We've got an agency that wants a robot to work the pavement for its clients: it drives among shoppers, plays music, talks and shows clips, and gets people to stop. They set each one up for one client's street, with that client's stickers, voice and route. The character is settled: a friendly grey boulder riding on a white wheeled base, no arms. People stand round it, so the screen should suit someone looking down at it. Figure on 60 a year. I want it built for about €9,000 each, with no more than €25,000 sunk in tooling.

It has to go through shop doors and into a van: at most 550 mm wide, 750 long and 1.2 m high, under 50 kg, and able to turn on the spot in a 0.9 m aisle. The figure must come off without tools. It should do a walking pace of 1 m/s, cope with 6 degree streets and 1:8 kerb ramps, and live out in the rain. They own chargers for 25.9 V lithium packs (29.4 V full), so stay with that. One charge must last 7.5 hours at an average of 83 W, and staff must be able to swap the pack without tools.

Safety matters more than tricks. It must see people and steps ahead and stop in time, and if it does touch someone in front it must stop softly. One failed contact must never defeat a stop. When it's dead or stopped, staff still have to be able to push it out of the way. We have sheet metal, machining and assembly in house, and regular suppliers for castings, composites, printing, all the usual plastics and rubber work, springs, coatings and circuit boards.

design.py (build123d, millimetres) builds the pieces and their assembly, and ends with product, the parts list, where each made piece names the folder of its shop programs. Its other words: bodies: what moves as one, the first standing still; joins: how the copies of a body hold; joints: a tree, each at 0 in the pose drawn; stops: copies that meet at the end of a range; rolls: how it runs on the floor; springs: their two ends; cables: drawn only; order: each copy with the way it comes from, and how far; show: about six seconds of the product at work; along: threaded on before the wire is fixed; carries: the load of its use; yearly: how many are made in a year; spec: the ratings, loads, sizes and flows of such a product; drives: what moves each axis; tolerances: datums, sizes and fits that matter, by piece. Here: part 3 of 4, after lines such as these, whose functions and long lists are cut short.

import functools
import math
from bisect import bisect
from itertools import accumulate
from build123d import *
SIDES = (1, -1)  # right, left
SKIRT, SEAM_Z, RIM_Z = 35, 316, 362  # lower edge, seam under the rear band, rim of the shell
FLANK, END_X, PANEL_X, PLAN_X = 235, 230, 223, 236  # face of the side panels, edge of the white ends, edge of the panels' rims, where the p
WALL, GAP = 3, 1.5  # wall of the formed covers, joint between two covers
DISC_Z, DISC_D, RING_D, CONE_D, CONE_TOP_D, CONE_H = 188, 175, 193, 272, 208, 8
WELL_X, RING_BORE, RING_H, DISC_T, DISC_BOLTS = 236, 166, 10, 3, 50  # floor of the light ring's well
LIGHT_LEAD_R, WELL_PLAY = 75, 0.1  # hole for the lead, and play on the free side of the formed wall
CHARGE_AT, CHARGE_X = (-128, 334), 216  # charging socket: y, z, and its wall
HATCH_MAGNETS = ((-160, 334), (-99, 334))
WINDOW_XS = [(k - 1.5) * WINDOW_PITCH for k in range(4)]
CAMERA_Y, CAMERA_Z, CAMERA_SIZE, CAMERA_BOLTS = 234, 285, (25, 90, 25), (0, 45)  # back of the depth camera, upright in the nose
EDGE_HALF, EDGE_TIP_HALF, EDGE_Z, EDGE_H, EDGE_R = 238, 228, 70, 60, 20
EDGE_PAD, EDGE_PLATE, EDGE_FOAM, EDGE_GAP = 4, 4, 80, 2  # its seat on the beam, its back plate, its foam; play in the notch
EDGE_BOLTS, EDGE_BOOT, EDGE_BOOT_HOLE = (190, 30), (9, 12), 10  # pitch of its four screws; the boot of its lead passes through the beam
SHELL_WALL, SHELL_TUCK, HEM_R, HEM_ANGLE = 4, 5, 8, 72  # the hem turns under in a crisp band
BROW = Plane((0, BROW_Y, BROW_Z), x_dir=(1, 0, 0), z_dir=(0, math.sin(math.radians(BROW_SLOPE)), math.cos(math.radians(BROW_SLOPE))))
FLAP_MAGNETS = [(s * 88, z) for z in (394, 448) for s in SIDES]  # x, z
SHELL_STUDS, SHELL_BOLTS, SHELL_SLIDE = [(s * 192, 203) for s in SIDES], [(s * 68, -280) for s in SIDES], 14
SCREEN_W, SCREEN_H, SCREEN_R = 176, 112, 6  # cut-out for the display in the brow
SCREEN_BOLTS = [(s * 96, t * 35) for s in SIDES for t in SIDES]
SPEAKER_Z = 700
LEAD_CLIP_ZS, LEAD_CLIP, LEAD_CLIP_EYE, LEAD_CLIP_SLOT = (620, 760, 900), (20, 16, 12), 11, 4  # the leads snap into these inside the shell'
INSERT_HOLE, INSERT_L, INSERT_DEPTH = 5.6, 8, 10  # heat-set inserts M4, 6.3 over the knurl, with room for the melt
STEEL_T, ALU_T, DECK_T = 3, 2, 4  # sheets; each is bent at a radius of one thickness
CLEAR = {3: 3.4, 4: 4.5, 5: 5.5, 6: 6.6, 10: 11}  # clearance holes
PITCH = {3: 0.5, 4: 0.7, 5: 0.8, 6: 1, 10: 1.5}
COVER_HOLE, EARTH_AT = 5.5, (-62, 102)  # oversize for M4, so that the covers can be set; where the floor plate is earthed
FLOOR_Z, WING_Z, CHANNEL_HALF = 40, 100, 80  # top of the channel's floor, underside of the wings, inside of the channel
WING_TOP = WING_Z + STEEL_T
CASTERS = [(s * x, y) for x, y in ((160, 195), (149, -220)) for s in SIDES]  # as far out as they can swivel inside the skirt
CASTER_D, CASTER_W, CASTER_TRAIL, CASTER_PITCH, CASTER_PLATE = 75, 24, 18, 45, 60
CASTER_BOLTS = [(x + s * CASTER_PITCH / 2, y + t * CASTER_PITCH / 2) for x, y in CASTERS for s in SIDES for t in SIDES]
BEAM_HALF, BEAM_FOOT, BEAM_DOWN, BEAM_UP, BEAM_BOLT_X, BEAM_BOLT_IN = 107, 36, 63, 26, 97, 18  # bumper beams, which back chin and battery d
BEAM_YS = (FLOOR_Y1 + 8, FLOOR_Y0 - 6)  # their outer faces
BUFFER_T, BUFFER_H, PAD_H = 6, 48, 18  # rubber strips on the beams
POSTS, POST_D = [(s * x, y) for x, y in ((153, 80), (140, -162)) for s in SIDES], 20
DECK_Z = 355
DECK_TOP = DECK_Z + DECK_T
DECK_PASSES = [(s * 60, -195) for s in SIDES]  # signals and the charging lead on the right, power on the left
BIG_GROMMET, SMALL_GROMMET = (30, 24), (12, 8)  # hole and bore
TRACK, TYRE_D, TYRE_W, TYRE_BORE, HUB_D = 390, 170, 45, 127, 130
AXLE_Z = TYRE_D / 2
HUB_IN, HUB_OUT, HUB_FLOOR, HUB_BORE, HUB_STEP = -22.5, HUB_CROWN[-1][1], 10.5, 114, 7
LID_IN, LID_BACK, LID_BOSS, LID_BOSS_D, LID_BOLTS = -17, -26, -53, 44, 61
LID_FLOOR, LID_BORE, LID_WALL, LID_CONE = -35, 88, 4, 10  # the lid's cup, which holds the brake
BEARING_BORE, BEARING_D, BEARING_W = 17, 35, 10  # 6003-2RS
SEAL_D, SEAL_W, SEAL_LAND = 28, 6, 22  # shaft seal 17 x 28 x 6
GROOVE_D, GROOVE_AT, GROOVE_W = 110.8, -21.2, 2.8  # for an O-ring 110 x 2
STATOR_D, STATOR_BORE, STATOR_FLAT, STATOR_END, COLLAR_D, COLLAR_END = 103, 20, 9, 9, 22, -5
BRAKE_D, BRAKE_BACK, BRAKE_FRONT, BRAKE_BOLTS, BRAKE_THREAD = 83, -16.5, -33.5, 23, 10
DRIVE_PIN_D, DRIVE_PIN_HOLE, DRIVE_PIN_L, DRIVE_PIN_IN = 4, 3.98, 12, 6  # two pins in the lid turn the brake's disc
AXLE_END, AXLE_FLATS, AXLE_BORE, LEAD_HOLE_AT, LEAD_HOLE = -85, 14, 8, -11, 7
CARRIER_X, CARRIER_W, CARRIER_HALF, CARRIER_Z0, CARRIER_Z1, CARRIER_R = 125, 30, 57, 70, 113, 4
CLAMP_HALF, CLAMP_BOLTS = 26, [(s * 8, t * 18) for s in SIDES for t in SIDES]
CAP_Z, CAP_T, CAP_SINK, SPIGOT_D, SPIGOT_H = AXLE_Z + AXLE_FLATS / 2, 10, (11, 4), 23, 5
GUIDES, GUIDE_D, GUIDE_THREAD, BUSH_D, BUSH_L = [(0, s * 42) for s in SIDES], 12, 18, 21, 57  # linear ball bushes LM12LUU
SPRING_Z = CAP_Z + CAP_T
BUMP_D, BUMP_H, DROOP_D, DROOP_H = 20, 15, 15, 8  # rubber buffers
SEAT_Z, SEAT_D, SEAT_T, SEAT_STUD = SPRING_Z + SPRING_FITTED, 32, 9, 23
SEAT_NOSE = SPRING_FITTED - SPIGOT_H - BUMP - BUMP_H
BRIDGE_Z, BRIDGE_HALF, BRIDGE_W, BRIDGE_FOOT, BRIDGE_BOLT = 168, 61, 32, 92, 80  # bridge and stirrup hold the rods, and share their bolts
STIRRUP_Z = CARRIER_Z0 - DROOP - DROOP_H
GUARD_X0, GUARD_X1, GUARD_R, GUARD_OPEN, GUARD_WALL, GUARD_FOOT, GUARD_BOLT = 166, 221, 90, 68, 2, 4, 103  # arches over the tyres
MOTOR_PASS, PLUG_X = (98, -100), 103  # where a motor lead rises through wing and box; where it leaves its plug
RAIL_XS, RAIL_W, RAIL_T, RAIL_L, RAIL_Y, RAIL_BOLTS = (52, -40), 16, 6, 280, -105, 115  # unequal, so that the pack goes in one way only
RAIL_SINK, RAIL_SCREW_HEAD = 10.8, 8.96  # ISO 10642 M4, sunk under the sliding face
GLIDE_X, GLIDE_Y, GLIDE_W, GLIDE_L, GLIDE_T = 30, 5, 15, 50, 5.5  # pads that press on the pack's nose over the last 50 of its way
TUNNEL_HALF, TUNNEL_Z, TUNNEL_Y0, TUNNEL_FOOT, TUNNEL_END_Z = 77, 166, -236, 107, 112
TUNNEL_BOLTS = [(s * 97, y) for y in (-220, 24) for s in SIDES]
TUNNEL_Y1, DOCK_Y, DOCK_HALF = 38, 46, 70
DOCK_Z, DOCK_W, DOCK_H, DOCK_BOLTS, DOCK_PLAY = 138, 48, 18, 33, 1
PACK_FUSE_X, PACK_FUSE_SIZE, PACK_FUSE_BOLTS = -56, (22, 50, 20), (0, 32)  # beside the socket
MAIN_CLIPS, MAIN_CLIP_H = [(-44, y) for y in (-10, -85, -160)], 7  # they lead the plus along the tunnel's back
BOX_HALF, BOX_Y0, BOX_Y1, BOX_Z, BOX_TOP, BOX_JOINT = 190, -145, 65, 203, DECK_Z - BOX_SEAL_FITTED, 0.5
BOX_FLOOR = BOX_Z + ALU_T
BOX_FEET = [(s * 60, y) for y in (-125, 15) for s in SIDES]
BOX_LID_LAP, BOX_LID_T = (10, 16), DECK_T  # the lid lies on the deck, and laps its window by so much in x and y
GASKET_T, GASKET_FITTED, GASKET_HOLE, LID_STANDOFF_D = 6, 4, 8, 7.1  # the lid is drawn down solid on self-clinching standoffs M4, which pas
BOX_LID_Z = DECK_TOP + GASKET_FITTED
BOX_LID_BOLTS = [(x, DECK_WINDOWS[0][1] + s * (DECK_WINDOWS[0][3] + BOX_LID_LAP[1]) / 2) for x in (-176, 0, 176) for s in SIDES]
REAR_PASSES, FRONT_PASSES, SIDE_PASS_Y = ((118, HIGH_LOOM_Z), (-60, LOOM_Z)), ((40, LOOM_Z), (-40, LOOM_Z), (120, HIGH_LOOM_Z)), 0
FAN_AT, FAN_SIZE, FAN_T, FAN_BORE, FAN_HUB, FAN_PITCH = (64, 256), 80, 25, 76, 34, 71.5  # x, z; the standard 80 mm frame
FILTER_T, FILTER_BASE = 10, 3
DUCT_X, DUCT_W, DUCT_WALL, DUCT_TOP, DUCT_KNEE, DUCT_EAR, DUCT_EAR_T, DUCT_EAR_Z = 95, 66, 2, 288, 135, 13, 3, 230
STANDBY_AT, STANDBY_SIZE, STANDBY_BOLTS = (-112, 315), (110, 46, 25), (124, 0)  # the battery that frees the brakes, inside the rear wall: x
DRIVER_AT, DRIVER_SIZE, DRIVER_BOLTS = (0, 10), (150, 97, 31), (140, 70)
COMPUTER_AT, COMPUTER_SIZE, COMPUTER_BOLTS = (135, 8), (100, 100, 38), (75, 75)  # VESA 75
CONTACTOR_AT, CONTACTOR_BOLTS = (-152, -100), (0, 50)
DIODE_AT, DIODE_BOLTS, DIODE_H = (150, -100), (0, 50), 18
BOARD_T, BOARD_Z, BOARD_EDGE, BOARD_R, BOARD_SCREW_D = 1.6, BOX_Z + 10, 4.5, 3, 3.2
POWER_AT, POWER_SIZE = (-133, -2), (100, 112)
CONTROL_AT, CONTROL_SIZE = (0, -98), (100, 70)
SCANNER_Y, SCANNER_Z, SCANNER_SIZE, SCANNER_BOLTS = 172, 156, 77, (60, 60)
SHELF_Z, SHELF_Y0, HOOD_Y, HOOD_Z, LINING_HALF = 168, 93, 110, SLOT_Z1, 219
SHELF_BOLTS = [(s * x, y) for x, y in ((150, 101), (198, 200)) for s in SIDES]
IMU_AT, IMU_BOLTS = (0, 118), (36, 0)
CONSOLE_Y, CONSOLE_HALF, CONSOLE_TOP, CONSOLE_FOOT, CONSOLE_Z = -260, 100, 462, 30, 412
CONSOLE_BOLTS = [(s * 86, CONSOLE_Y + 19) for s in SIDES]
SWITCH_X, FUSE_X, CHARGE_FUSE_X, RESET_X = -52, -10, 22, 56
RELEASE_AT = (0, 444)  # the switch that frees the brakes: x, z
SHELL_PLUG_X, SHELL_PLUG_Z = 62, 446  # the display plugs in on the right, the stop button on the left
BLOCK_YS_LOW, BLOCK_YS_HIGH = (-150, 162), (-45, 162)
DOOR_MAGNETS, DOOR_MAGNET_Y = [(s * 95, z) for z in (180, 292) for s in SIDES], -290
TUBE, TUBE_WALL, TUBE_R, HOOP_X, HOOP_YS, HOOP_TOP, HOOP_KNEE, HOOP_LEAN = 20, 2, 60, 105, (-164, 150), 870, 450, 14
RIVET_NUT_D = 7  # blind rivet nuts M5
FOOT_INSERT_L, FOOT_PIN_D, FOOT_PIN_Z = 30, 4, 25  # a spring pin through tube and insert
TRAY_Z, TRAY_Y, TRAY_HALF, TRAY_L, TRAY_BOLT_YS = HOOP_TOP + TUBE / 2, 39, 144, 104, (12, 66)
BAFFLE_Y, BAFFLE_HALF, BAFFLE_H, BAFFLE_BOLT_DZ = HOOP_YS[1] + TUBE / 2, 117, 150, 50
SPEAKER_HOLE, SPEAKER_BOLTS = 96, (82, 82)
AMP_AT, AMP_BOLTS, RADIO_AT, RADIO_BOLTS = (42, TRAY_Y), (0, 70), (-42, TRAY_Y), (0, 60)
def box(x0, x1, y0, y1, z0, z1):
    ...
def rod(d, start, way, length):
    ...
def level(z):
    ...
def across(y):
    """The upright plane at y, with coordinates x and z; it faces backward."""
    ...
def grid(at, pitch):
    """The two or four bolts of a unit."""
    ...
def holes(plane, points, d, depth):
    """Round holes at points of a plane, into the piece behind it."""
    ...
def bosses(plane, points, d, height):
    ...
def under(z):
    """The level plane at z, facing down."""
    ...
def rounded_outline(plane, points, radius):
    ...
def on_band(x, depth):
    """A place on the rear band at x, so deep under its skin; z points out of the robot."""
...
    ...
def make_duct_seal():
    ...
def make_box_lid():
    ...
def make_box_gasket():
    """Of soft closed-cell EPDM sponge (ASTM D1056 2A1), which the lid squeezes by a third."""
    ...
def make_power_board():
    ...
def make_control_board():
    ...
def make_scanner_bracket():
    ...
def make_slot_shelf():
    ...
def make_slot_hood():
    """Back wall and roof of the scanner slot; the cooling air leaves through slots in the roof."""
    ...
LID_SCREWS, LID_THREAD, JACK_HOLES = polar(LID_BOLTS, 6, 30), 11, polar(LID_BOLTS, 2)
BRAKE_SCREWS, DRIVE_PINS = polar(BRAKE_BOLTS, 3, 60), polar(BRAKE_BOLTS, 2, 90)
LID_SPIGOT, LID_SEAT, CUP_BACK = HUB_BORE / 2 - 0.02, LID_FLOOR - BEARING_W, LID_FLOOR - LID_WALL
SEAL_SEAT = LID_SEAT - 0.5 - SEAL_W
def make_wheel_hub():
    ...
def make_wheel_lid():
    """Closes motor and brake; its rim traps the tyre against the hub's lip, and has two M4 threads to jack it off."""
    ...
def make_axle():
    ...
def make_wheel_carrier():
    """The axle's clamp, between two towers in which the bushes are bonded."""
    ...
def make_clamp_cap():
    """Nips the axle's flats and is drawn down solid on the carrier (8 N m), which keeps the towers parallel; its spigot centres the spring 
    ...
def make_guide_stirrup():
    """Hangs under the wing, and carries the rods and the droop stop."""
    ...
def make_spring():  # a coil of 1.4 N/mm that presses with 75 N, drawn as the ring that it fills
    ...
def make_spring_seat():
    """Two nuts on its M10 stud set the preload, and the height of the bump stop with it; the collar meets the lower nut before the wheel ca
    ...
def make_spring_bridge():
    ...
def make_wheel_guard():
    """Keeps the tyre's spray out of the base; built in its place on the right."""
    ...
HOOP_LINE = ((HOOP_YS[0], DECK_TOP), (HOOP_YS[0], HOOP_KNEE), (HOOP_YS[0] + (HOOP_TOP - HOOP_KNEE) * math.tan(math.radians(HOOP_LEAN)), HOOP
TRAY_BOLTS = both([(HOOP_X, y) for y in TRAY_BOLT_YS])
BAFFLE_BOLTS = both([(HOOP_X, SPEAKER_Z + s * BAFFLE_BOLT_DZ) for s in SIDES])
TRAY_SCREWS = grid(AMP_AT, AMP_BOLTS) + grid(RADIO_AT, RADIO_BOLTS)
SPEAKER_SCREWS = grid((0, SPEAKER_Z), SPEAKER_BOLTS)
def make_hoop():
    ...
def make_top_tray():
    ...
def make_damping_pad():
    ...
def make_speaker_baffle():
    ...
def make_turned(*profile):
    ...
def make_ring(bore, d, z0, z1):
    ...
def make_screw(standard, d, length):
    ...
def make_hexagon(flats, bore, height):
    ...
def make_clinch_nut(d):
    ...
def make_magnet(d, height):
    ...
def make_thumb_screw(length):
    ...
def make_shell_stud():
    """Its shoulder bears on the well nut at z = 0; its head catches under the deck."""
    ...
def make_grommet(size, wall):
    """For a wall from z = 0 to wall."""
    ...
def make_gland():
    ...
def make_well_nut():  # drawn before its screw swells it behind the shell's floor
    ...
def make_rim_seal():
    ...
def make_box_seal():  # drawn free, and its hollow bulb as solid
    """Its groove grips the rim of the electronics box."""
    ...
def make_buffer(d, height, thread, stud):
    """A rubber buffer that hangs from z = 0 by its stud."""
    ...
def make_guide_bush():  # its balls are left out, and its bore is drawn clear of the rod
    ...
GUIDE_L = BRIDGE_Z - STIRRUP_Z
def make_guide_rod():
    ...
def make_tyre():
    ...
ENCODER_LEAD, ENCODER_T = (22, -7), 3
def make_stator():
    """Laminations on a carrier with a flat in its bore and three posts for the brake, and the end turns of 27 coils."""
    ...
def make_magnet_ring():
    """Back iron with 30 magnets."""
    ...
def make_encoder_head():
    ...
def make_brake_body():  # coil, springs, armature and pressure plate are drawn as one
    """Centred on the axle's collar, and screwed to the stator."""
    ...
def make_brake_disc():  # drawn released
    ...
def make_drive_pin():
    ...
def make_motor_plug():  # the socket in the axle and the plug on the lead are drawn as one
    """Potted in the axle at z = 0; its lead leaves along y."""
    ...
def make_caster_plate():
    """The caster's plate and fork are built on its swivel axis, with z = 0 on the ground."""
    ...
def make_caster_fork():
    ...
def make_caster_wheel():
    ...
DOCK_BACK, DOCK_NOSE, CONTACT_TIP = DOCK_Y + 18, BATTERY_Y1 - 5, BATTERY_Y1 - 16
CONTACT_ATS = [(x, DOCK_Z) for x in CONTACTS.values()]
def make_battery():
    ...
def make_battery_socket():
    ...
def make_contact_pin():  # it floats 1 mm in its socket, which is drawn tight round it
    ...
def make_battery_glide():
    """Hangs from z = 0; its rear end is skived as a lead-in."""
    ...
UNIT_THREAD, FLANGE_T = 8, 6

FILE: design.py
def unit(size, bolts, d, *fittings, radius=3, fins=0):
    """A boxed unit that stands on z = 0, with holes of diameter d in its underside; fittings are its sockets and terminals."""
    with BuildPart() as case:
        with BuildSketch():
            RectangleRounded(*size[:2], radius)
        extrude(amount=size[2])
        if fins:
            with BuildSketch(level(size[2])):
                with GridLocations(8, 0, fins, 1):
                    Rectangle(5, size[1] - 36)
            extrude(amount=-6, mode=Mode.SUBTRACT)
        if fittings:
            add(list(fittings))
        holes(level(UNIT_THREAD), grid((0, 0), bolts), d, UNIT_THREAD)
    return case.part


DRIVER_PORTS, DRIVER_PORT_Y, PORT_H = dict(left=-50, minus=-28, plus=-16, logic=-2, can=18, sto=31, right=50), -40, 6
COMPUTER_PORTS, COMPUTER_PORT_Y = dict(power=-40, control=-24, scanner=-8, camera=8, display=24, audio=40), -42


def make_motor_driver():
    top, y = DRIVER_SIZE[2], DRIVER_PORT_Y
    with BuildPart() as driver:
        add(unit(DRIVER_SIZE, DRIVER_BOLTS, CLEAR[4], *[box(x - w, x + w, y - 6, y + 6, top, top + PORT_H) for x, w in zip(DRIVER_PORTS.values(), (14, 5, 5, 4, 8, 3, 14))], fins=15))
        add([box(-65, 65, -60, 60, 0, 4), *[box(s * 65, s * 80, -60, 60, FLANGE_T, top) for s in SIDES]], mode=Mode.SUBTRACT)
    return driver.part


def make_computer():
    top, y = COMPUTER_SIZE[2], COMPUTER_PORT_Y
    return unit(COMPUTER_SIZE, COMPUTER_BOLTS, 4, *[box(x - 6, x + 6, y - 4, y + 4, top, top + 2) for x in COMPUTER_PORTS.values()], radius=6, fins=11)


def make_contactor():
    return unit((30, 62, FLANGE_T), CONTACTOR_BOLTS, CLEAR[4], rod(40, (0, 0, 0), (0, 0, 1), 40), *[rod(7, (s * 9, 0, 40), (0, 0, 1), 7) for s in SIDES], box(-27, -18, -6, 6, 10, 22), radius=8)


def make_charge_diode():
    return unit((34, 62, FLANGE_T), DIODE_BOLTS, CLEAR[4], box(-17, 17, -17, 17, 0, DIODE_H))


def make_standby_battery():
    (length, width, _), pitch = STANDBY_SIZE, STANDBY_BOLTS[0]
    with BuildPart() as pack:
        add(unit((2 * pitch - length, width / 2, FLANGE_T), STANDBY_BOLTS, CLEAR[4]))
        with BuildSketch():
            RectangleRounded(length, width, 3)
        extrude(amount=STANDBY_SIZE[2])
    return pack.part


FAN_HOLES, FAN_STRUT = grid((0, 0), (FAN_PITCH, FAN_PITCH)), 3


def make_fan_frame():
    """Blows toward -z, where four struts hold its motor."""
    with BuildPart() as frame:
        with BuildSketch():
            RectangleRounded(FAN_SIZE, FAN_SIZE, 4)
            Circle(FAN_BORE / 2, mode=Mode.SUBTRACT)
        extrude(amount=FAN_T)
        with BuildSketch():
            Circle(FAN_HUB / 2)
            with PolarLocations(0, 2, 45, 180):
                Rectangle(FAN_BORE + 2, FAN_STRUT)
        extrude(amount=FAN_STRUT)
        bosses(level(FAN_STRUT), [(0, 0)], 8, FAN_T / 2)
        holes(level(FAN_T), FAN_HOLES, CLEAR[4], FAN_T)
    return frame.part


def make_fan_rotor():  # its blades are drawn flat
    low, high = FAN_STRUT + 1, FAN_T - 2
    with BuildPart() as rotor:
        add(rod(FAN_HUB, (0, 0, low), (0, 0, 1), high - low))
        with Locations(*[Rot(0, 0, 360 * k / 7) * Pos(FAN_BORE / 2 - 14, 0, (low + high) / 2) * Rot(50, 0, 0) for k in range(7)]):
            Box(24, 20, 1.2)
        holes(under(low), [(0, 0)], 8.2, FAN_T / 2)
    return rotor.part


def make_fan_filter():  # guard and snap-on cover are drawn as one, without the mat between them
    with BuildPart() as guard:
        with BuildSketch():
            RectangleRounded(FAN_SIZE + 2, FAN_SIZE + 2, 4)
        extrude(amount=FILTER_T)
        holes(level(FILTER_T - 2), [(0, 0)], FAN_BORE, FILTER_T - 2)
        with BuildSketch(level(FILTER_T)):
            with GridLocations(9.5, 0, 8, 1):
                Rectangle(8, FAN_BORE)
            Circle(FAN_BORE / 2 - 1, mode=Mode.INTERSECT)
        extrude(amount=-2, mode=Mode.SUBTRACT)
        holes(level(FILTER_T), FAN_HOLES, CLEAR[4], FILTER_T)
        holes(level(FILTER_T), FAN_HOLES, 8.6, FILTER_T - FILTER_BASE)
    return guard.part


def make_pack_fuse():
    return unit(PACK_FUSE_SIZE, PACK_FUSE_BOLTS, 4)


def make_main_clip():
    """The lead runs along y."""
    with BuildPart() as clip:
        add([box(-9, 9, -9, 9, 0, 2), box(-4.5, 4.5, -4, 4, 0, MAIN_CLIP_H + 4.5)])
        holes(across(-4), [(0, MAIN_CLIP_H)], 5.6, 8)
        add(box(-1.5, 1.5, -4, 4, MAIN_CLIP_H, MAIN_CLIP_H + 5), mode=Mode.SUBTRACT)
    return clip.part


def make_camera():
    """Looks along z."""
    with BuildPart() as camera:
        add(unit(CAMERA_SIZE, CAMERA_BOLTS, 3, radius=8))
        holes(level(CAMERA_SIZE[2]), [(0, y) for y in (-32, -17, 12, 33)], 9, 0.6)
    return camera.part


EDGE_SCREWS, EDGE_THREAD = grid((0, EDGE_Z), EDGE_BOLTS), EDGE_PAD + EDGE_PLATE


def make_safety_edge():  # foam, contacts and aluminium back plate are drawn as one
    """Its seat bears on the beam at y = 0, which leaves its raked ends clear of the casters."""
    tip, low = EDGE_THREAD + EDGE_FOAM, EDGE_Z - EDGE_H / 2
    with BuildPart() as edge:
        with BuildSketch(level(low)):
            half = ((EDGE_HALF, EDGE_PAD), (EDGE_HALF, EDGE_THREAD + 12), (EDGE_TIP_HALF, tip))
            Polygon(*half, *[(-x, y) for x, y in half[::-1]], align=None)
            fillet([v for v in vertices() if v.Y > EDGE_THREAD], EDGE_R)
        extrude(amount=EDGE_H)
        fillet([e for z in (0, -1) for e in edge.faces().sort_by(Axis.Z)[z].edges() if e.center().Y > EDGE_THREAD], 8)
        add([box(-BEAM_HALF, BEAM_HALF, 0, EDGE_PAD, low, low + EDGE_H), rod(EDGE_BOOT[0], (0, 0, EDGE_Z), (0, -1, 0), EDGE_BOOT[1])])
        holes(across(0), EDGE_SCREWS, 5, EDGE_THREAD)
    return edge.part


def make_scanner():
    return unit((SCANNER_SIZE, SCANNER_SIZE, 19), SCANNER_BOLTS, 3, make_turned((0, 19), (36, 19), (35, 39), (32, 42), (0, 42)), radius=6)


def make_imu():
    return unit((46, 30, 14), IMU_BOLTS, 3)


def make_amplifier():
    return unit((70, 90, 26), AMP_BOLTS, 4, fins=7)


def make_radio():
    return unit((56, 76, 22), RADIO_BOLTS, 4, make_turned((0, 22), (5, 22), (3.5, 80), (0, 80)))


def make_range_sensor():
    """Looks along z."""
    with BuildPart() as sensor:
        with BuildSketch():
            SlotOverall(38, 8)
        extrude(amount=-3)
        add([box(-10, 10, -7, 7, -10, 0), box(-6, 6, -4, 4, 0, 4)])
        holes(level(0), SENSOR_EARS, 3.2, 3)
    return sensor.part


def make_led_ring():
    with BuildPart() as leds:
        add(make_ring(2 * LIGHT_LEAD_R - 12, 2 * LIGHT_LEAD_R + 10, 0, 1.6))
        with BuildSketch(level(1.6)):
            with PolarLocations(LIGHT_LEAD_R + 3, 24):
                Rectangle(2, 4)
        extrude(amount=2)
    return leds.part


def make_display():
    with BuildPart() as display:
        with BuildSketch():
            RectangleRounded(SCREEN_W + 30, SCREEN_H + 26, 10)
        extrude(amount=UNIT_THREAD)
        chamfer(display.edges().group_by(Axis.Z)[-1], 3)
        with BuildSketch(level(UNIT_THREAD)):
            Rectangle(172, 108)
        extrude(amount=-0.6, mode=Mode.SUBTRACT)
        with BuildSketch():
            RectangleRounded(SCREEN_W - 2, SCREEN_H - 2, SCREEN_R + 1)
        extrude(amount=-26)
        holes(level(6), SCREEN_BOLTS, 4, 6)
    return display.part


def make_speaker():
    with BuildPart() as speaker:
        with BuildSketch():
            RectangleRounded(100, 100, 12)
        extrude(amount=3)
        add(make_turned((0, -55), (40, -55), (43, -52), (43, -20), (47, 0), (0, 0)))
        add(make_turned((0, 3), (44, 3), (14, -20), (0, -15)), mode=Mode.SUBTRACT)
        holes(level(3), grid((0, 0), SPEAKER_BOLTS), CLEAR[4], 3)
    return speaker.part


def make_stop_head():
    """Panel fittings bear on z = 0, with their barrel toward -z."""
    return make_turned((0, -16), (11, -16), (11, 0), (15, 0), (15, 8), (10, 9), (10, 16), (20, 17), (20, 24), (14, 29), (0, 30))


CONTACT_DEPTH, SWITCH_NECK = 42, 6

def make_rotary_switch():
    """Its 22 mm barrel comes through the panel from behind."""
    with BuildPart() as switch:
        add([make_turned((0, -STEEL_T), (11, -STEEL_T), (11, SWITCH_NECK), (0, SWITCH_NECK)), box(-17, 17, -17, 17, -STEEL_T - CONTACT_DEPTH, -STEEL_T)])
        holes(level(SWITCH_NECK), [(0, 0)], 8.1, 16)
    return switch.part


def make_switch_handle():
    with BuildPart() as handle:
        add(make_turned((0, -9), (4, -9), (4, SWITCH_NECK), (10, SWITCH_NECK), (10, 10), (0, 10)))
        add(box(-3, 3, -9.5, 9.5, 10, 20))
    return handle.part


def make_contact_block():
    """Screws onto a 22 mm barrel from behind the panel."""
    with BuildPart() as block:
        add([make_ring(22, 29, -8, 0), box(-17, 17, -17, 17, -CONTACT_DEPTH, -8)])
        holes(level(0), [(0, 0)], 22, 15)
    return block.part


def make_fitting(head_d, head_h, length):
    """A socket, fuse holder or button for a 16 mm hole."""
    return make_turned((0, -length), (6.5, -length), (6.5, -12), (8, -12), (8, 0), (head_d / 2, 0), (head_d / 2, head_h - 1), (head_d / 2 - 1, head_h), (0, head_h))


def make_shell_socket():
    """M12 x 1 to IEC 61076-2-101."""
    with BuildPart() as socket:
        add(make_fitting(19, 3, 22))
        holes(level(3), [(0, 0)], 12, 10)
    return socket.part


PLUG_BOOT = (20, 19)  # where a lead leaves its plug: up and out


def make_shell_plug():  # only its coupling ring turns, which is drawn as one with it
    """The lead leaves along y."""
    with BuildPart() as plug:
        add([make_turned((0, -5), (6, -5), (6, 3), (7.5, 3), (7.5, 26), (0, 26)), rod(10, (0, 0, PLUG_BOOT[1]), (0, 1, 0), PLUG_BOOT[0])])
    return plug.part


def make_cable_tie():
    """Round a hoop and the leads on its -x side."""
    h = TUBE / 2
    inside = rounded_outline(level(-2.4), ((-h - 4.2, -4.5), (-h, -h), (h, -h), (h, h), (-h, h), (-h - 4.2, 4.5)), TUBE_WALL)
    with BuildPart() as tie:
        extrude(offset(inside, 1, mode=Mode.PRIVATE), 4.8, dir=(0, 0, 1))
        extrude(inside, 4.8, dir=(0, 0, 1), mode=Mode.SUBTRACT)
        add(box(h + 0.5, h + 6, -3.5, 3.5, -3.5, 3.5))
    return tie.part


def make_earth_lug():
    with BuildPart() as lug:
        add([make_ring(4.3, 8, 0, 0.8), box(3, 14, -2, 2, 0, 0.8), box(8, 14, -2, 2, 0, 4)])
    return lug.part


def make_tube_insert():
    with BuildPart() as insert:
        with BuildSketch():
            Rectangle(TUBE - 2 * TUBE_WALL, TUBE - 2 * TUBE_WALL)
        extrude(amount=FOOT_INSERT_L)
        holes(under(0), [(0, 0)], 6, 20)
        holes(across(-TUBE / 2), [(0, FOOT_PIN_Z)], FOOT_PIN_D, TUBE)
    return insert.part


# ================================================================== places
X, Y, Z = Vector(1, 0, 0), Vector(0, 1, 0), Vector(0, 0, 1)


def facing(point, way, x_dir=None):
    """A place whose z points along way."""
    return Plane(point, x_dir=x_dir, z_dir=way).location


def upright(points, z):
    return [Pos(x, y, z) for x, y in points]


def hanging(points, z):
    return [Pos(x, y, z) * Rot(180, 0, 0) for x, y in points]


def on_wall(points, y, way):
    return [facing((x, y, z), way, X) for x, z in points]


def within(places, points, z, turn=Rot(0, 0, 0)):
    return [place * Pos(x, y, z) * turn for place in places for x, y in points]


OVER = Rot(180, 0, 0)
HERE = Location()
WHEELS = [facing((s * TRACK / 2, 0, AXLE_Z), s * X, Z) for s in SIDES]
CARRIERS = [Pos(s * CARRIER_X, 0, 0) for s in SIDES]
WELLS = [facing((s * (WELL_X + WELL_PLAY), 0, DISC_Z), s * X, s * Y) for s in SIDES]
BEARINGS = [wheel * Pos(0, 0, z) for wheel in WHEELS for z in (LID_SEAT, HUB_FLOOR)]
BEAMS = [Pos(0, y, WING_TOP) * Rot(0, 0, turn) for y, turn in zip(BEAM_YS, (0, 180))]
RANGE_SENSORS, DROP_SENSORS = ([seat.location for seat in seats] for seats in (RANGE_SEATS, REAR_DROP_SEATS + FRONT_DROP_SEATS))
INNER_FLANK = FLANK - WALL
BLOCKS = [Pos(s * INNER_FLANK, y, z) * Rot(0, 0, 90 - 90 * s) * turn for s in SIDES for ys, z, turn in ((BLOCK_YS_LOW, WING_TOP, OVER), (BLOCK_YS_HIGH, DECK_Z, HERE)) for y in ys]
BOX_PASSES = on_wall(REAR_PASSES, BOX_Y0, Y) + on_wall(FRONT_PASSES, BOX_Y1, -Y)
SIDE_PASSES = [facing((s * BOX_HALF, SIDE_PASS_Y, DISC_Z + LIGHT_LEAD_R), -s * X) for s in SIDES] + [facing((BOX_HALF, *CHARGE_AT), -X)]
CONSOLE_BACK = CONSOLE_Y + STEEL_T
TRAY_TOP = TRAY_Z + ALU_T


def on_console(x, z=CONSOLE_Z):
    return facing((x, CONSOLE_Y, z), -Y, X)


SWITCHES = [on_console(SWITCH_X), on_console(*RELEASE_AT)]
FAN = facing((FAN_AT[0], BOX_Y0, FAN_AT[1]), -Y, X)
STANDBY = facing((STANDBY_AT[0], BOX_Y0 + ALU_T, STANDBY_AT[1]), Y, X)
STOP_SEAT, STOP_BACK = cheek().location, cheek().offset(-SHELL_WALL - 0.2).location
LEAD_CLIPS = [facing(p - n * (SHELL_WALL + LEAD_CLIP[1] / 2 + 0.02), n.cross(X), X) for p, n in (shell_point(0, z) for z in LEAD_CLIP_ZS)]
KNEE, SHOULDER = (Vector(0, *p) for p in HOOP_LINE[1:3])
TIES = [facing(KNEE + (SHOULDER - KNEE) * share + X * s * HOOP_X, SHOULDER - KNEE, s * X) for s in SIDES for share in (0.15, 0.75)]


if __name__ == "__main__":
    m3x6, m3x8 = (make_screw("ISO7380", 3, n) for n in (6, 8))
    m4x6, m4x8, m4x10, m4x12, m4x25, m4x35 = (make_screw("ISO7380", 4, n) for n in (6, 8, 10, 12, 25, 35))
    m5x10, m5x16, sensor = make_screw("ISO7380", 5, 10), make_screw("ISO7380", 5, 16), make_range_sensor()
    m6x10, m6x12, m6x16, m6x20 = (make_screw("ISO7380", 6, n) for n in (10, 12, 16, 20))
    clinch4, clinch6, insert = make_clinch_nut(4), make_clinch_nut(6), make_ring(4, INSERT_HOLE, -INSERT_L, 0)
    magnet, small_magnet, panel_nut = make_magnet(10, 3), make_magnet(6, 2), make_hexagon(19, 16, 4)

    def copies(places, part):
        return [place * part for place in places]

    assembly = Compound(children=[
        HERE * make_floor_plate(),  # Floor plate-1
        *copies(upright(CASTER_BOLTS, WING_TOP) + hanging(BEAM_BOLTS, WING_Z), clinch6),  # Floor nut
        *copies(hanging([*RAIL_SCREWS, EARTH_AT], FLOOR_Z - STEEL_T) + hanging(PERCH_SCREWS + GUARD_BOLTS, WING_Z), clinch4),  # Plate nut
        Pos(*EARTH_AT, FLOOR_Z) * Rot(0, 0, -90) * make_earth_lug(),  # Earth lug-1
        Pos(*EARTH_AT, FLOOR_Z + 0.8) * m4x6,  # Earth screw-1
        *copies(upright(both([MOTOR_PASS]), WING_Z), make_grommet(SMALL_GROMMET, STEEL_T)),  # Wing grommet
        *copies(upright(CASTERS, 0), make_caster_plate()),  # Caster plate
        *copies(upright(CASTERS, 0), make_caster_fork()),  # Caster fork
        *copies([facing((x, y - CASTER_TRAIL, CASTER_D / 2), X) for x, y in CASTERS], make_caster_wheel()),  # Caster wheel
        *copies(hanging(CASTER_BOLTS, WING_Z - 3), m6x12),  # Caster screw
        *copies(WHEELS, make_axle()),  # Axle
        *copies([wheel * facing((0, 0, LEAD_HOLE_AT), X) for wheel in WHEELS], make_ring(5.6, LEAD_HOLE, COLLAR_D / 2 - 7.5, COLLAR_D / 2 + 0.5)),  # Lead bush
        *copies(WHEELS, make_stator()),  # Stator
        *copies(WHEELS, make_encoder_head()),  # Encoder head
        *copies(WHEELS, make_brake_body()),  # Brake body
        *copies(WHEELS, make_brake_disc()),  # Brake disc
        *copies(within(WHEELS, BRAKE_SCREWS, 0), m4x25),  # Brake screw
        *copies(within(WHEELS, DRIVE_PINS, LID_FLOOR - DRIVE_PIN_IN), make_drive_pin()),  # Brake pin
        *copies(WHEELS, make_ring(BEARING_BORE + 0.3, 22.5, STATOR_END, HUB_FLOOR)),  # Wave spring
        *copies([facing((s * (TRACK / 2 + AXLE_END), 0, AXLE_Z), s * X, s * Z) for s in SIDES], make_motor_plug()),  # Motor plug
        *copies(BEARINGS, make_ring(BEARING_BORE, 22.8, 0, BEARING_W)),  # Bearing inner ring
        *copies(BEARINGS, make_ring(23.3, BEARING_D, 0, BEARING_W)),  # Bearing outer ring
        *copies(WHEELS, make_wheel_hub()),  # Wheel hub
        *copies(WHEELS, make_magnet_ring()),  # Magnet rotor
        *copies(WHEELS, make_tyre()),  # Tyre
        *copies(WHEELS, make_wheel_lid()),  # Wheel lid
        *copies(WHEELS, make_ring(40, 54, HUB_FLOOR - ENCODER_T, HUB_FLOOR)),  # Encoder ring
        *copies(WHEELS, make_ring(BEARING_BORE, SEAL_D, SEAL_SEAT, SEAL_SEAT + SEAL_W)),  # Shaft seal
        *copies(within(WHEELS, [(0, 0)], GROOVE_AT + GROOVE_W / 2), Solid.make_torus(56, 1)),  # Lid O-ring
        *copies(within(WHEELS, LID_SCREWS, LID_BACK, OVER), m4x12),  # Lid screw
        *copies(CARRIERS, make_wheel_carrier()),  # Wheel carrier
        *copies(within(CARRIERS, GUIDES, CARRIER_Z0), make_guide_bush()),  # Guide bush
        *copies(within(CARRIERS, [(0, 0)], CAP_Z), make_clamp_cap()),  # Clamp cap
        *copies(within(CARRIERS, CLAMP_BOLTS, CAP_Z + CAP_T - CAP_SINK[1]), make_screw("ISO4762", 6, 20)),  # Clamp screw
        *copies(CARRIERS, make_guide_stirrup()),  # Guide stirrup
        *copies(hanging(BRIDGE_BOLTS, WING_Z - STEEL_T), clinch6),  # Stirrup nut
        *copies(within(CARRIERS, GUIDES, STIRRUP_Z), make_guide_rod()),  # Guide rod
        *copies(within(CARRIERS, GUIDES, STIRRUP_Z - STEEL_T, OVER) + within(CARRIERS, GUIDES, BRIDGE_Z + STEEL_T), m6x16),  # Guide screw
        *copies(within(CARRIERS, [(0, 0)], STIRRUP_Z, OVER), make_buffer(DROOP_D, DROOP_H, 4, 6)),  # Droop stop
        *copies(within(CARRIERS, [(0, 0)], SPRING_Z), make_spring()),  # Spring
        *copies(within(CARRIERS, [(0, 0)], SEAT_Z), make_spring_seat()),  # Spring seat
        *copies(within(CARRIERS, [(0, 0)], SEAT_Z - SEAT_NOSE), make_buffer(BUMP_D, BUMP_H, 6, 10)),  # Bump stop
        *copies([carrier * Pos(0, 0, z) for z in (BRIDGE_Z - 5, BRIDGE_Z + STEEL_T) for carrier in CARRIERS], make_hexagon(16, 10, 5)),  # Preload nut
        *copies(CARRIERS, make_spring_bridge()),  # Spring bridge
        *copies(upright(BRIDGE_BOLTS, WING_TOP + STEEL_T), m6x16),  # Bridge screw
        *copies([HERE, Rot(0, 0, 180)], make_wheel_guard()),  # Wheel guard
        *copies(upright(GUARD_BOLTS, WING_TOP + GUARD_FOOT), m4x10),  # Guard screw
        *copies(BEAMS, make_bumper_beam()),  # Bumper beam
        Pos(0, BEAM_YS[0], 0) * make_safety_edge(),  # Safety edge-1
        *copies(on_wall(EDGE_SCREWS, BEAM_YS[0] - STEEL_T, -Y), m5x10),  # Edge screw
        BEAMS[1] * facing((0, 0, 5 + BUFFER_H / 2 - BEAM_DOWN), Y, X) * make_bumper_strip(),  # Bumper strip-1
        BEAMS[1] * facing((0, -BEAM_FOOT, BEAM_UP - 1 - PAD_H / 2), -Y, X) * make_battery_pad(),  # Battery pad-1
        *copies(upright(BEAM_BOLTS[:2], WING_TOP + STEEL_T), m6x10),  # Beam screw
        *copies(upright(BEAM_BOLTS[2:], WING_TOP + STEEL_T), make_thumb_screw(10)),  # Thumb screw
        *copies(upright([(x, RAIL_Y) for x in RAIL_XS], FLOOR_Z), make_battery_rail()),  # Battery rail
        *copies(upright(RAIL_SCREWS, FLOOR_Z + RAIL_T - (RAIL_SINK - RAIL_SCREW_HEAD) / 2), make_screw("ISO10642", 4, 10)),  # Rail screw
        HERE * make_battery(),  # Battery-1
        HERE * make_battery_tunnel(),  # Battery tunnel-1
        *copies(upright(TUNNEL_BOLTS, WING_TOP + ALU_T), clinch4),  # Tunnel nut
        *copies(upright(both([(GLIDE_X, GLIDE_Y)]), TUNNEL_Z), make_battery_glide()),  # Battery glide
        *copies(hanging(TUNNEL_BOLTS, WING_Z), m4x8),  # Tunnel screw
        HERE * make_battery_socket(),  # Battery socket-1
        *copies(on_wall(CONTACT_ATS, CONTACT_TIP, Y), make_contact_pin()),  # Battery contact
        facing((PACK_FUSE_X, DOCK_Y, DOCK_Z), Y, X) * make_pack_fuse(),  # Pack fuse-1
        *copies(on_wall(both([(DOCK_BOLTS, DOCK_Z)]) + PACK_FUSE_SCREWS, DOCK_Y - ALU_T, -Y), m4x8),  # Socket screw
        *copies(upright(MAIN_CLIPS, TUNNEL_Z + ALU_T), make_main_clip()),  # Main lead clip
        *copies(upright(BOX_FEET, TUNNEL_Z + ALU_T), make_hexagon(7, 4, BOX_Z - TUNNEL_Z - ALU_T)),  # Box spacer
        *copies(upright(BOX_FEET, BOX_FLOOR) + hanging(BOX_FEET, TUNNEL_Z), m4x10),  # Box screw
        HERE * make_electronics_box(),  # Electronics box-1
        *copies(hanging(FLANGE_SCREWS, BOX_Z) + on_wall(FAN_SCREWS, BOX_Y0 + ALU_T, Y) + on_wall(STANDBY_SCREWS, BOX_Y0, -Y) + on_wall(DUCT_SCREWS, BOX_Y1 - ALU_T, -Y), clinch4),  # Box nut
        HERE * make_box_seal(),  # Box seal-1
        FAN * make_fan_frame(),  # Fan frame-1
        FAN * make_fan_rotor(),  # Fan rotor-1
        FAN * Pos(0, 0, FAN_T) * make_fan_filter(),  # Fan filter-1
        *copies(on_wall(FAN_SCREWS, BOX_Y0 - FAN_T - FILTER_BASE, -Y), m4x35),  # Fan screw
        HERE * make_air_duct(),  # Air duct-1
        *copies(on_wall(DUCT_SCREWS, BOX_Y1 + DUCT_EAR_T, Y), m4x8),  # Duct screw
        Pos(0, 0, ROOF_Z) * make_duct_seal(),  # Duct seal-1
        STANDBY * make_standby_battery(),  # Standby battery-1
        *copies(on_wall(STANDBY_SCREWS, BOX_Y0 + ALU_T + FLANGE_T, Y), m4x12),  # Standby screw
        *copies(upright(BOARD_SCREWS, BOX_Z), make_ring(3, 4.2, 0, BOARD_Z - BOX_Z)),  # Board standoff
        *copies(BOX_PASSES, make_grommet(BIG_GROMMET, ALU_T)),  # Box grommet
        *copies(SIDE_PASSES, make_grommet(SMALL_GROMMET, ALU_T)),  # Light grommet
        *copies(hanging(both([MOTOR_PASS]), BOX_Z), make_gland()),  # Motor gland
        *copies(upright(both([MOTOR_PASS]), BOX_FLOOR), panel_nut),  # Gland nut
        Pos(*DRIVER_AT, BOX_FLOOR) * make_motor_driver(),  # Motor driver-1
        Pos(*COMPUTER_AT, BOX_FLOOR) * make_computer(),  # Computer-1
        Pos(*CONTACTOR_AT, BOX_FLOOR) * make_contactor(),  # Contactor-1
        Pos(*DIODE_AT, BOX_FLOOR) * make_charge_diode(),  # Charge diode-1
        *copies(upright(FLANGE_SCREWS, BOX_FLOOR + FLANGE_T), m4x10),  # Flange screw
        *copies(hanging(COMPUTER_SCREWS, BOX_Z), m4x8),  # Unit screw
        Pos(*POWER_AT, BOARD_Z) * make_power_board(),  # Power board-1
        Pos(*CONTROL_AT, BOARD_Z) * make_control_board(),  # Control board-1
        *copies(upright(BOARD_SCREWS, BOARD_Z + BOARD_T), m3x6),  # Board screw
        Pos(0, 0, DECK_TOP) * make_box_gasket(),  # Box gasket-1
        Pos(0, 0, BOX_LID_Z) * make_box_lid(),  # Box lid-1
        *copies(upright(BOX_LID_BOLTS, BOX_LID_Z + BOX_LID_T), m4x10),  # Box lid screw
        Pos(*IMU_AT, FLOOR_Z) * make_imu(),  # Inertial sensor-1
        *copies(hanging(SENSOR_SCREWS, FLOOR_Z - STEEL_T), m3x8),  # Sensor screw
        Pos(0, SCANNER_Y, 0) * make_scanner_bracket(),  # Scanner bracket-1
        Pos(0, SCANNER_Y, SCANNER_Z) * make_scanner(),  # Laser scanner-1
        *copies(hanging(grid((0, SCANNER_Y), SCANNER_BOLTS), SCANNER_Z - ALU_T), m3x8),  # Scanner screw
        *copies(upright(PERCH_SCREWS, WING_TOP + ALU_T), m4x8),  # Scanner bracket screw
        *copies(upright(SHELF_BOLTS, WING_TOP), make_hexagon(7, 4, SHELF_Z - WING_TOP)),  # Shelf spacer
        Pos(0, 0, SHELF_Z) * make_slot_shelf(),  # Slot shelf-1
        HERE * make_slot_hood(),  # Slot hood-1
        *copies(hanging(SHELF_BOLTS, WING_Z) + upright(SHELF_BOLTS[2:], SHELF_Z + ALU_T) + upright(SHELF_BOLTS[:2], SHELF_Z + 2 * ALU_T), m4x10),  # Shelf screw
        *copies(upright(POSTS, WING_TOP), make_post()),  # Post
        *copies(hanging(POSTS, WING_Z) + upright(POSTS, DECK_TOP), m6x16),  # Post screw
        Pos(0, 0, DECK_Z) * make_deck(),  # Deck-1
        *copies(upright(BOX_LID_BOLTS, DECK_Z), make_ring(4, LID_STANDOFF_D, 0, BOX_LID_Z - DECK_Z)),  # Box lid nut
        *copies(hanging(SHELL_BOLTS, DECK_Z), clinch6),  # Shell nut
        *copies(upright(SHELL_BOLTS, DECK_TOP), make_ring(6.4, 14, 0, RIM_Z - DECK_TOP)),  # Shell washer
        *copies(upright(DECK_PASSES, DECK_Z), make_grommet(BIG_GROMMET, DECK_T)),  # Deck grommet
        Pos(0, 0, DECK_TOP) * make_rim_seal(),  # Rim seal-1
        HERE * make_console(),  # Console-1
        *copies(upright(CONSOLE_BOLTS, DECK_TOP + STEEL_T), clinch4),  # Console foot nut
        *copies(hanging(CONSOLE_BOLTS, DECK_Z), m4x10),  # Console screw
        SWITCHES[0] * make_rotary_switch(),  # Main switch-1
        SWITCHES[0] * make_switch_handle(),  # Main switch handle-1
        SWITCHES[1] * make_rotary_switch(),  # Release switch-1
        SWITCHES[1] * make_switch_handle(),  # Release switch handle-1
        *copies(SWITCHES, make_ring(22, 30, 0, 5)),  # Switch nut
        on_console(FUSE_X) * make_fitting(20, 14, 36),  # Fuse holder-1
        on_console(CHARGE_FUSE_X) * make_fitting(20, 14, 36),  # Charge fuse holder-1
        on_console(RESET_X) * make_fitting(19, 3, 26),  # Reset button-1
        on_console(SHELL_PLUG_X, SHELL_PLUG_Z) * make_shell_socket(),  # Display socket-1
        on_console(-SHELL_PLUG_X, SHELL_PLUG_Z) * make_shell_socket(),  # Stop socket-1
        *copies(on_wall(CONSOLE_FITTINGS, CONSOLE_BACK, Y), panel_nut),  # Console nut
        *copies(upright(both([(HOOP_X, 0)]), 0), make_hoop()),  # Hoop
        *copies(upright(HOOP_FEET, DECK_TOP), make_tube_insert()),  # Tube insert
        *copies([facing((x, y, DECK_TOP + FOOT_PIN_Z), Y) for x, y in HOOP_FEET], make_ring(2.4, FOOT_PIN_D, -TUBE / 2, TUBE / 2)),  # Hoop pin
        *copies(TIES, make_cable_tie()),  # Cable tie
        *copies(hanging(HOOP_FEET, DECK_Z), m6x20),  # Hoop screw
        HERE * make_top_tray(),  # Top tray-1
        *copies([facing((s * TRAY_HALF, TRAY_Y + 15, TRAY_Z - 18), s * X, Y) for s in SIDES], make_damping_pad()),  # Damping pad
        facing((0, BAFFLE_Y, SPEAKER_Z), Y, X) * make_speaker_baffle(),  # Speaker baffle-1
        *copies(upright(TRAY_BOLTS, TRAY_TOP) + on_wall(BAFFLE_BOLTS, BAFFLE_Y + ALU_T, Y), m5x16),  # Frame screw
        *copies(hanging(TRAY_BOLTS, TRAY_Z) + on_wall(BAFFLE_BOLTS, BAFFLE_Y, -Y), make_ring(5, RIVET_NUT_D, 0, 12)),  # Frame nut
        *copies(on_wall(SPEAKER_SCREWS, BAFFLE_Y, -Y), clinch4),  # Baffle nut
        facing((0, BAFFLE_Y + ALU_T, SPEAKER_Z), Y, X) * make_speaker(),  # Speaker-1
        *copies(on_wall(SPEAKER_SCREWS, BAFFLE_Y + ALU_T + 3, Y), m4x8),  # Speaker screw
        Pos(*AMP_AT, TRAY_TOP) * make_amplifier(),  # Amplifier-1
        Pos(*RADIO_AT, TRAY_TOP) * make_radio(),  # Radio-1
        *copies(hanging(TRAY_SCREWS, TRAY_Z), m4x8),  # Tray screw
        HERE * make_right_side_panel(),  # Right side panel-1
        HERE * make_left_side_panel(),  # Left side panel-1
        *copies(BLOCKS, make_cover_block()),  # Cover block
        *copies(WELLS, make_led_ring()),  # LED ring
        *copies(WELLS, make_light_ring()),  # Light ring
        *copies(WELLS, make_wheel_disc()),  # Wheel disc
        *copies(within(WELLS, DISC_SCREWS, 0, OVER), insert),  # Disc insert
        *copies(within(WELLS, DISC_SCREWS, -WALL - WELL_PLAY, OVER), m4x10),  # Disc screw
        HERE * make_charge_housing(),  # Charge housing-1
        facing((CHARGE_X, *CHARGE_AT), X) * make_fitting(19, 8, 20),  # Charging socket-1
        facing((CHARGE_X - 3, *CHARGE_AT), -X) * panel_nut,  # Charging socket nut-1
        HERE * make_charge_flap(),  # Charge flap-1
        *copies([facing((INNER_FLANK, *p), s * X) for s in SIDES for p in HATCH_MAGNETS], small_magnet),  # Charge flap magnet
        HERE * make_rear_band(),  # Rear band-1
        HERE * make_right_corner(),  # Right corner-1
        HERE * make_left_corner(),  # Left corner-1
        HERE * make_right_rib(),  # Right rib-1
        HERE * make_left_rib(),  # Left rib-1
        HERE * make_sensor_carrier(),  # Sensor carrier-1
        *copies([on_band(x, PANE_DEPTH).location for x in WINDOW_XS], make_window()),  # Window
        *copies(RANGE_SENSORS, sensor),  # Range sensor
        *copies(DROP_SENSORS, sensor),  # Drop sensor
        *copies(within(RANGE_SENSORS + DROP_SENSORS, SENSOR_EARS, -3, OVER), make_screw("TAPPING", 2.9, 9.5)),  # Range sensor screw
        HERE * make_battery_door(),  # Battery door-1
        HERE * make_door_frame(),  # Door frame-1

        *copies(on_wall(DOOR_MAGNETS, DOOR_MAGNET_Y, Y) + on_wall(DOOR_MAGNETS, DOOR_MAGNET_Y, -Y), magnet),  # Door magnet
        HERE * make_front_cover(),  # Front cover-1
        HERE * make_front_cleat(),  # Front cleat-1
        facing((0, CAMERA_Y, CAMERA_Z), Y, X) * make_camera(),  # Depth camera-1
        *copies(on_wall(CAMERA_SCREWS, CAMERA_Y - CAMERA_WALL, -Y), m3x8),  # Camera screw
        HERE * make_chin_cover(),  # Chin cover-1
        HERE * make_chin_cleat(),  # Chin cleat-1
        *copies(hanging(LOW_COVER_BOLTS, WING_TOP) + upright(HIGH_COVER_BOLTS, DECK_Z), insert),  # Cover insert
        *copies(hanging(LOW_COVER_BOLTS, WING_Z) + upright(HIGH_COVER_BOLTS, DECK_TOP), m4x12),  # Cover screw
        HERE * make_shell(),  # Shell-1
        *copies(upright(SHELL_STUDS, RIM_Z), make_well_nut()),  # Well nut
        *copies(upright(SHELL_STUDS, DECK_TOP), make_shell_stud()),  # Shell stud
        *copies(upright(SHELL_BOLTS, RIM_Z + SHELL_WALL), make_thumb_screw(16)),  # Shell screw
        BROW.location * make_display(),  # Display-1
        *copies(within([BROW.location], SCREEN_BOLTS, -SHELL_WALL, OVER), make_ring(4.3, 9, 0, 0.8)),  # Display washer
        *copies(within([BROW.location], SCREEN_BOLTS, -SHELL_WALL - 0.8, OVER), m4x10),  # Display screw
        STOP_SEAT * make_stop_head(),  # Stop button-1
        STOP_BACK * make_contact_block(),  # Stop contacts-1
        *copies(LEAD_CLIPS, make_lead_clip()),  # Lead clip
        on_console(SHELL_PLUG_X, SHELL_PLUG_Z) * make_shell_plug(),  # Display plug-1
        on_console(-SHELL_PLUG_X, SHELL_PLUG_Z) * make_shell_plug(),  # Stop plug-1
        HERE * make_shell_flap(),  # Shell flap-1
        *copies(on_wall(FLAP_MAGNETS, CONSOLE_Y, -Y), magnet),  # Shell flap magnet
    ])


# ================================================================== the product
def named(piece, *numbers):
    return [f"{piece}-{n}" for n in numbers]


def each(piece, count, first=1):
    return named(piece, *range(first, first + count))


def one(*pieces, n=1):
    return [f"{piece}-{n}" for piece in pieces]


def made(material, finish):
    return {"material": material, "finish": finish}


def bought(name, finish=None, grams=None, material=None, threads=None):
    return {key: value for key, value in dict(bought=name, finish=finish, grams=grams, material=material, threads=threads).items() if value}


def thread(d, start, end, male=False, pitch=None):
    return {"male": male, "d": d, "pitch": pitch or PITCH[d], "from": list(start), "to": list(end)}


def from_below(bolts, d):
    return [thread(d, (x, y, 0), (x, y, UNIT_THREAD)) for x, y in grid((0, 0), bolts)]


def axial(d, z0, z1, male=False, pitch=None):
    return [thread(d, (0, 0, z0), (0, 0, z1), male, pitch)]


WHITE, GREY, STONE, BLACK = "#eceaf0 plastic", "#b9bcc0 plastic", "#8e9399 plastic", "black plastic"
STEEL_SHEET, ALU_SHEET, PRINTED = made("mild steel S235", "black paint"), made("aluminium 5052-H32", "aluminium"), made("PA12", "dark grey plastic")
ALU_BAR = made("aluminium 6061-T6", "aluminium")
CASTER = "swivel plate caster 75 x 24, polyurethane tread, ball race, 60 kg"
MOTOR = "frameless outer-rotor BLDC motor kit 114 x 24, 24 V 150 W, 5 N m, with Hall sensors"
BRAKE = "spring-applied brake 83 x 17, 4 N m, released by 24 V 7 W"
ISOLATOR = "rotary main switch D22, 32 A DC, two detented positions 90 degrees apart"
SELECTOR = "rotary selector switch D22, 24 V 3 A, one changeover and one NC contact, two detented positions 90 degrees apart"
BLOWER = "fan 80 x 80 x 25, 24 V (12 to 30) 3 W, 70 m3/h, 50 Pa, IP55"
MADE = {
    "Shell": made("HDPE", STONE), "Lead clip": made("HDPE", BLACK), "Shell flap": made("PA12", "#7c8186 paint"),
    "Right side panel": made("ASA", GREY), "Left side panel": made("ASA", GREY), "Charge flap": made("PA12", "#b9bcc0 paint"),
    "Rear band": made("ASA", WHITE), "Battery door": made("ASA", WHITE), "Right corner": made("ASA", WHITE), "Left corner": made("ASA", WHITE),
    "Front cover": made("ASA", WHITE), "Chin cover": made("ASA", WHITE),
    "Wheel disc": made("PA12", "#f4f2f8 paint"), "Light ring": made("acrylic", "#1a1ad0 plastic"), "Window": made("acrylic", BLACK),
    "Charge housing": PRINTED, "Sensor carrier": PRINTED, "Cover block": PRINTED, "Right rib": PRINTED, "Left rib": PRINTED, "Door frame": PRINTED,
    "Front cleat": PRINTED, "Chin cleat": PRINTED, "Wheel guard": PRINTED, "Air duct": PRINTED,
    "Floor plate": STEEL_SHEET, "Bumper beam": STEEL_SHEET, "Console": STEEL_SHEET, "Spring bridge": STEEL_SHEET,
    "Guide stirrup": {**STEEL_SHEET, "threads": axial(4, STIRRUP_Z - STEEL_T, STIRRUP_Z)},
    "Deck": ALU_SHEET, "Battery tunnel": ALU_SHEET, "Electronics box": ALU_SHEET, "Box lid": ALU_SHEET, "Scanner bracket": ALU_SHEET, "Top tray": ALU_SHEET, "Speaker baffle": ALU_SHEET,
    "Slot shelf": made("aluminium 5052-H32", "black paint"), "Slot hood": made("aluminium 5052-H32", "black paint"),
    "Bumper strip": made("rubber EPDM", "black rubber"), "Box gasket": made("foam", "black foam"),
    "Battery pad": made("foam", "black foam"), "Damping pad": made("foam", "black foam"), "Duct seal": made("foam", "black foam"), "Battery rail": made("acetal (POM)", "white plastic"),
    "Post": ALU_BAR, "Wheel hub": ALU_BAR, "Wheel lid": ALU_BAR, "Wheel carrier": ALU_BAR, "Clamp cap": ALU_BAR, "Hoop": made("aluminium 6061-T4", "aluminium"),
    "Axle": made("stainless steel 303", "stainless steel"), "Spring seat": made("stainless steel 303", "stainless steel"),
    "Spring": made("spring steel", "zinc steel"), "Power board": made("FR4", "green plastic"), "Control board": made("FR4", "green plastic"),
}
# The machine screws and studs carry a pre-applied locking patch (DIN 267-28), which their names leave out
STANDARD = {
    "CLINCH M6": ("Floor nut", "Stirrup nut", "Shell nut"), "CLINCH M4": ("Plate nut", "Tunnel nut", "Box nut", "Console foot nut", "Baffle nut"),
    "STANDOFF M3x10": ("Board standoff",), "STANDOFF M4x8": ("Box lid nut",),
    "ISO7380 M3x6": ("Board screw",), "ISO7380 M3x8": ("Sensor screw", "Scanner screw", "Camera screw"), "ISO7380 M4x6": ("Earth screw",), "ISO7089 M4": ("Display washer",),
    "ISO7380 M4x8": ("Tunnel screw", "Socket screw", "Unit screw", "Scanner bracket screw", "Speaker screw", "Tray screw", "Duct screw"),
    "ISO7380 M4x10": ("Box screw", "Box lid screw", "Flange screw", "Console screw", "Shelf screw", "Disc screw", "Display screw", "Guard screw"),
    "ISO7380 M4x12": ("Lid screw", "Cover screw", "Standby screw"), "ISO7380 M4x25": ("Brake screw",), "ISO7380 M4x35": ("Fan screw",), "ISO7380 M5x10": ("Edge screw",), "ISO7380 M5x16": ("Frame screw",),
    "ISO7380 M6x10": ("Beam screw",), "ISO7380 M6x12": ("Caster screw",), "ISO7380 M6x16": ("Post screw", "Guide screw", "Bridge screw"), "ISO7380 M6x20": ("Hoop screw",),
    "ISO4762 M6x20": ("Clamp screw",), "ISO10642 M4x10": ("Rail screw",), "TAPPING 2.9x9.5": ("Range sensor screw",), "ISO4035 M10": ("Preload nut",),
    "ISO2338 4x12": ("Brake pin",), "BEARING 6003": ("Bearing inner ring", "Bearing outer ring"), "ORING 110x2": ("Lid O-ring",),
    "MAGNET 10x3": ("Door magnet", "Shell flap magnet"), "MAGNET 6x2": ("Charge flap magnet",),
}
BARREL, BARREL_16 = axial(22, -16, 0, True, 1), axial(16, -12, 0, True, 1)
DOCK, FUSE_HOLDER = "blind-mate battery socket with three floating 50 A contacts and data pins, leads potted, IP54 when mated", "panel fuse holder 6.3 x 32 with fuse {} A 32 V"
M12_SOCKET, M12_PLUG = BARREL_16 + axial(12, 3, -7, pitch=1), axial(12, 3, -5, True, 1)
INSERT = bought("heat-set threaded insert M4 x 8, 6.3 over the knurl, for a 5.6 hole", "brass", 1, "brass", axial(4, 0, -INSERT_L))
RANGER = bought("time-of-flight range sensor 4 m, sunlight-proof, IP65, 5 V, I2C with its address kept in its own memory", BLACK, 8)
BOUGHT = {
    "Caster plate": bought(CASTER, "zinc steel", 150), "Caster fork": bought(CASTER, "zinc steel", 200), "Caster wheel": bought(CASTER, "dark grey rubber", 130),
    "Stator": bought(MOTOR, "copper", 850), "Magnet rotor": bought(MOTOR, "blackened steel", 260),
    "Brake body": bought(BRAKE, "zinc steel", 410, threads=[thread(4, (x, y, BRAKE_BACK), (x, y, BRAKE_BACK - BRAKE_THREAD)) for x, y in BRAKE_SCREWS]), "Brake disc": bought(BRAKE, "blackened steel", 40),
    "Wave spring": bought("nested wave spring 17.3 x 22.5, free 2.4, 150 N at 1.5", "blackened steel", 1),
    "Encoder head": bought("magnetic encoder read head, 4096 counts, 5 V", "green plastic", 4), "Encoder ring": bought("magnetic encoder ring 54 x 40 x 3", "blackened steel", 14),
    "Motor plug": bought("keyed right-angle motor plug, 3 x 15 A + 10 poles, IP67", BLACK, 20),
    "Tyre": bought("solid press-on tyre 170 x 45 for a 130 rim", "#3a3c40 rubber", 470, "rubber NR"), "Shaft seal": bought("radial shaft seal 17 x 28 x 6", "black rubber", 4, "rubber NBR"),
    "Guide bush": bought("linear ball bush LM12LUU 12 x 21 x 57, stainless, sealed", "stainless steel", 80),
    "Guide rod": bought(f"hardened and ground stainless linear shaft 12 g6 x {GUIDE_L}, tapped M6 at both ends", "stainless steel", 100,
                        threads=axial(6, 0, GUIDE_THREAD) + axial(6, GUIDE_L, GUIDE_L - GUIDE_THREAD)),
    "Droop stop": bought("rubber buffer 15 x 8 with stud M4 x 6", "black rubber", 4, "rubber NR", axial(4, 0, 6, True)),
    "Bump stop": bought("rubber buffer 20 x 15 with stud M6 x 10", "black rubber", 11, "rubber NR", axial(6, 0, 10, True)),
    "Thumb screw": bought("knurled thumb screw M6 x 10 with nylon locking patch", "stainless steel", 20, threads=axial(6, 0, -10, True)),
    "Shell screw": bought("knurled thumb screw M6 x 16 with nylon locking patch", "stainless steel", 21, threads=axial(6, 0, -16, True)),
    "Shell stud": bought("keyhole shoulder screw M5 x 16, shoulder 9, head 16", "stainless steel", 9, threads=axial(5, 0, 16, True)),
    "Shell washer": bought("self-adhesive rubber washer 6.4 x 14 x 3", "black rubber", 0.5, "rubber EPDM"), "Disc insert": INSERT, "Cover insert": INSERT,
    "Wing grommet": bought("grommet 12 x 8 for 3 mm", "black rubber", 1, "rubber EPDM"), "Light grommet": bought("grommet 12 x 8 for 2 mm", "black rubber", 1, "rubber EPDM"),
    "Box grommet": bought("grommet 30 x 24 for 2 mm", "black rubber", 3, "rubber EPDM"), "Deck grommet": bought("grommet 30 x 24 for 4 mm", "black rubber", 4, "rubber EPDM"),
    "Motor gland": bought("cable gland M16 x 1.5", "light grey plastic", 8, threads=axial(16, 0, -8, True, 1.5)), "Gland nut": bought("lock nut M16 x 1.5", "light grey plastic", 2, threads=axial(16, 0, 4, pitch=1.5)),
    "Box spacer": bought("hexagon spacer M4 x 35", "brass", 9, threads=axial(4, 0, BOX_Z - TUNNEL_Z - ALU_T)),
    "Shelf spacer": bought("hexagon spacer M4 x 65", "brass", 17, threads=axial(4, 0, SHELF_Z - WING_TOP)),
    "Battery": bought("lithium-ion battery pack 25.9 V 40 Ah 1036 Wh in a sealed case, IP65, with protection board and thermistor", "#24262b plastic", 6000),
    "Battery socket": bought(DOCK, BLACK, 30, threads=[thread(4, (x, DOCK_Y, z), (x, DOCK_Y + 7, z)) for x, z in both([(DOCK_BOLTS, DOCK_Z)])]),
    "Battery contact": bought(DOCK, "brass", 6, "brass"), "Battery glide": bought("self-adhesive foam strip 15 x 5.5 with polyethylene sliding face", "black foam", 3, "foam"),
    "Pack fuse": bought("sealed fuse holder with bolt-in MIDI fuse 40 A 58 V", BLACK, 45, threads=from_below(PACK_FUSE_BOLTS, 4)),
    "Main lead clip": bought("self-adhesive cable clip 18 x 18 for a 5 mm lead", BLACK, 1, "PA6"),
    "Charge diode": bought("potted ideal-diode module 60 V 15 A, with screw terminals for plus and return", BLACK, 50),
    "Standby battery": bought("NiMH standby battery 24 V 0.8 Ah in a flanged case, with its own charger and 2 A fuse", "#2f5d3a plastic", 310),
    "Fan frame": bought(BLOWER, BLACK, 65), "Fan rotor": bought(BLOWER, BLACK, 30), "Fan filter": bought("filter guard 80 x 80 with washable G3 mat under a snap-on cover", BLACK, 22),
    "Box seal": bought("push-on edge seal for 2 mm sheet with an 8 mm bulb of EPDM sponge, as a frame 378 x 208 with vulcanised corners", "black foam", 70, "foam"),
    "Motor driver": bought("dual BLDC servo driver 20 to 55 V, 2 x 15 A, CAN, with its own logic supply and two safe-torque-off inputs", "#2b2d33 paint", 430),
    "Computer": bought("fanless computer 24 V (12 to 36) 25 W", "#4a4d55 paint", 520, threads=from_below(COMPUTER_BOLTS, 4)),
    "Contactor": bought("DC contactor 50 A with NC mirror contact, plain coil 24 V 3 W, 192 ohm", BLACK, 130),
    "Laser scanner": bought("laser scanner 30 m, sunlight-proof, IP65, 5 V 2 W", BLACK, 190, threads=from_below(SCANNER_BOLTS, 3)),
    "Inertial sensor": bought("inertial sensor, 6 axes, 5 V", "#b3261e paint", 35, threads=from_below(IMU_BOLTS, 3)),
    "Drop sensor": RANGER, "Range sensor": RANGER,
    "Depth camera": bought("stereo depth camera 90 x 25 x 25, 87 x 58 degrees, IP65, USB, 5 V 2 W", "#4a4d55 paint", 75, threads=from_below(CAMERA_BOLTS, 3)),
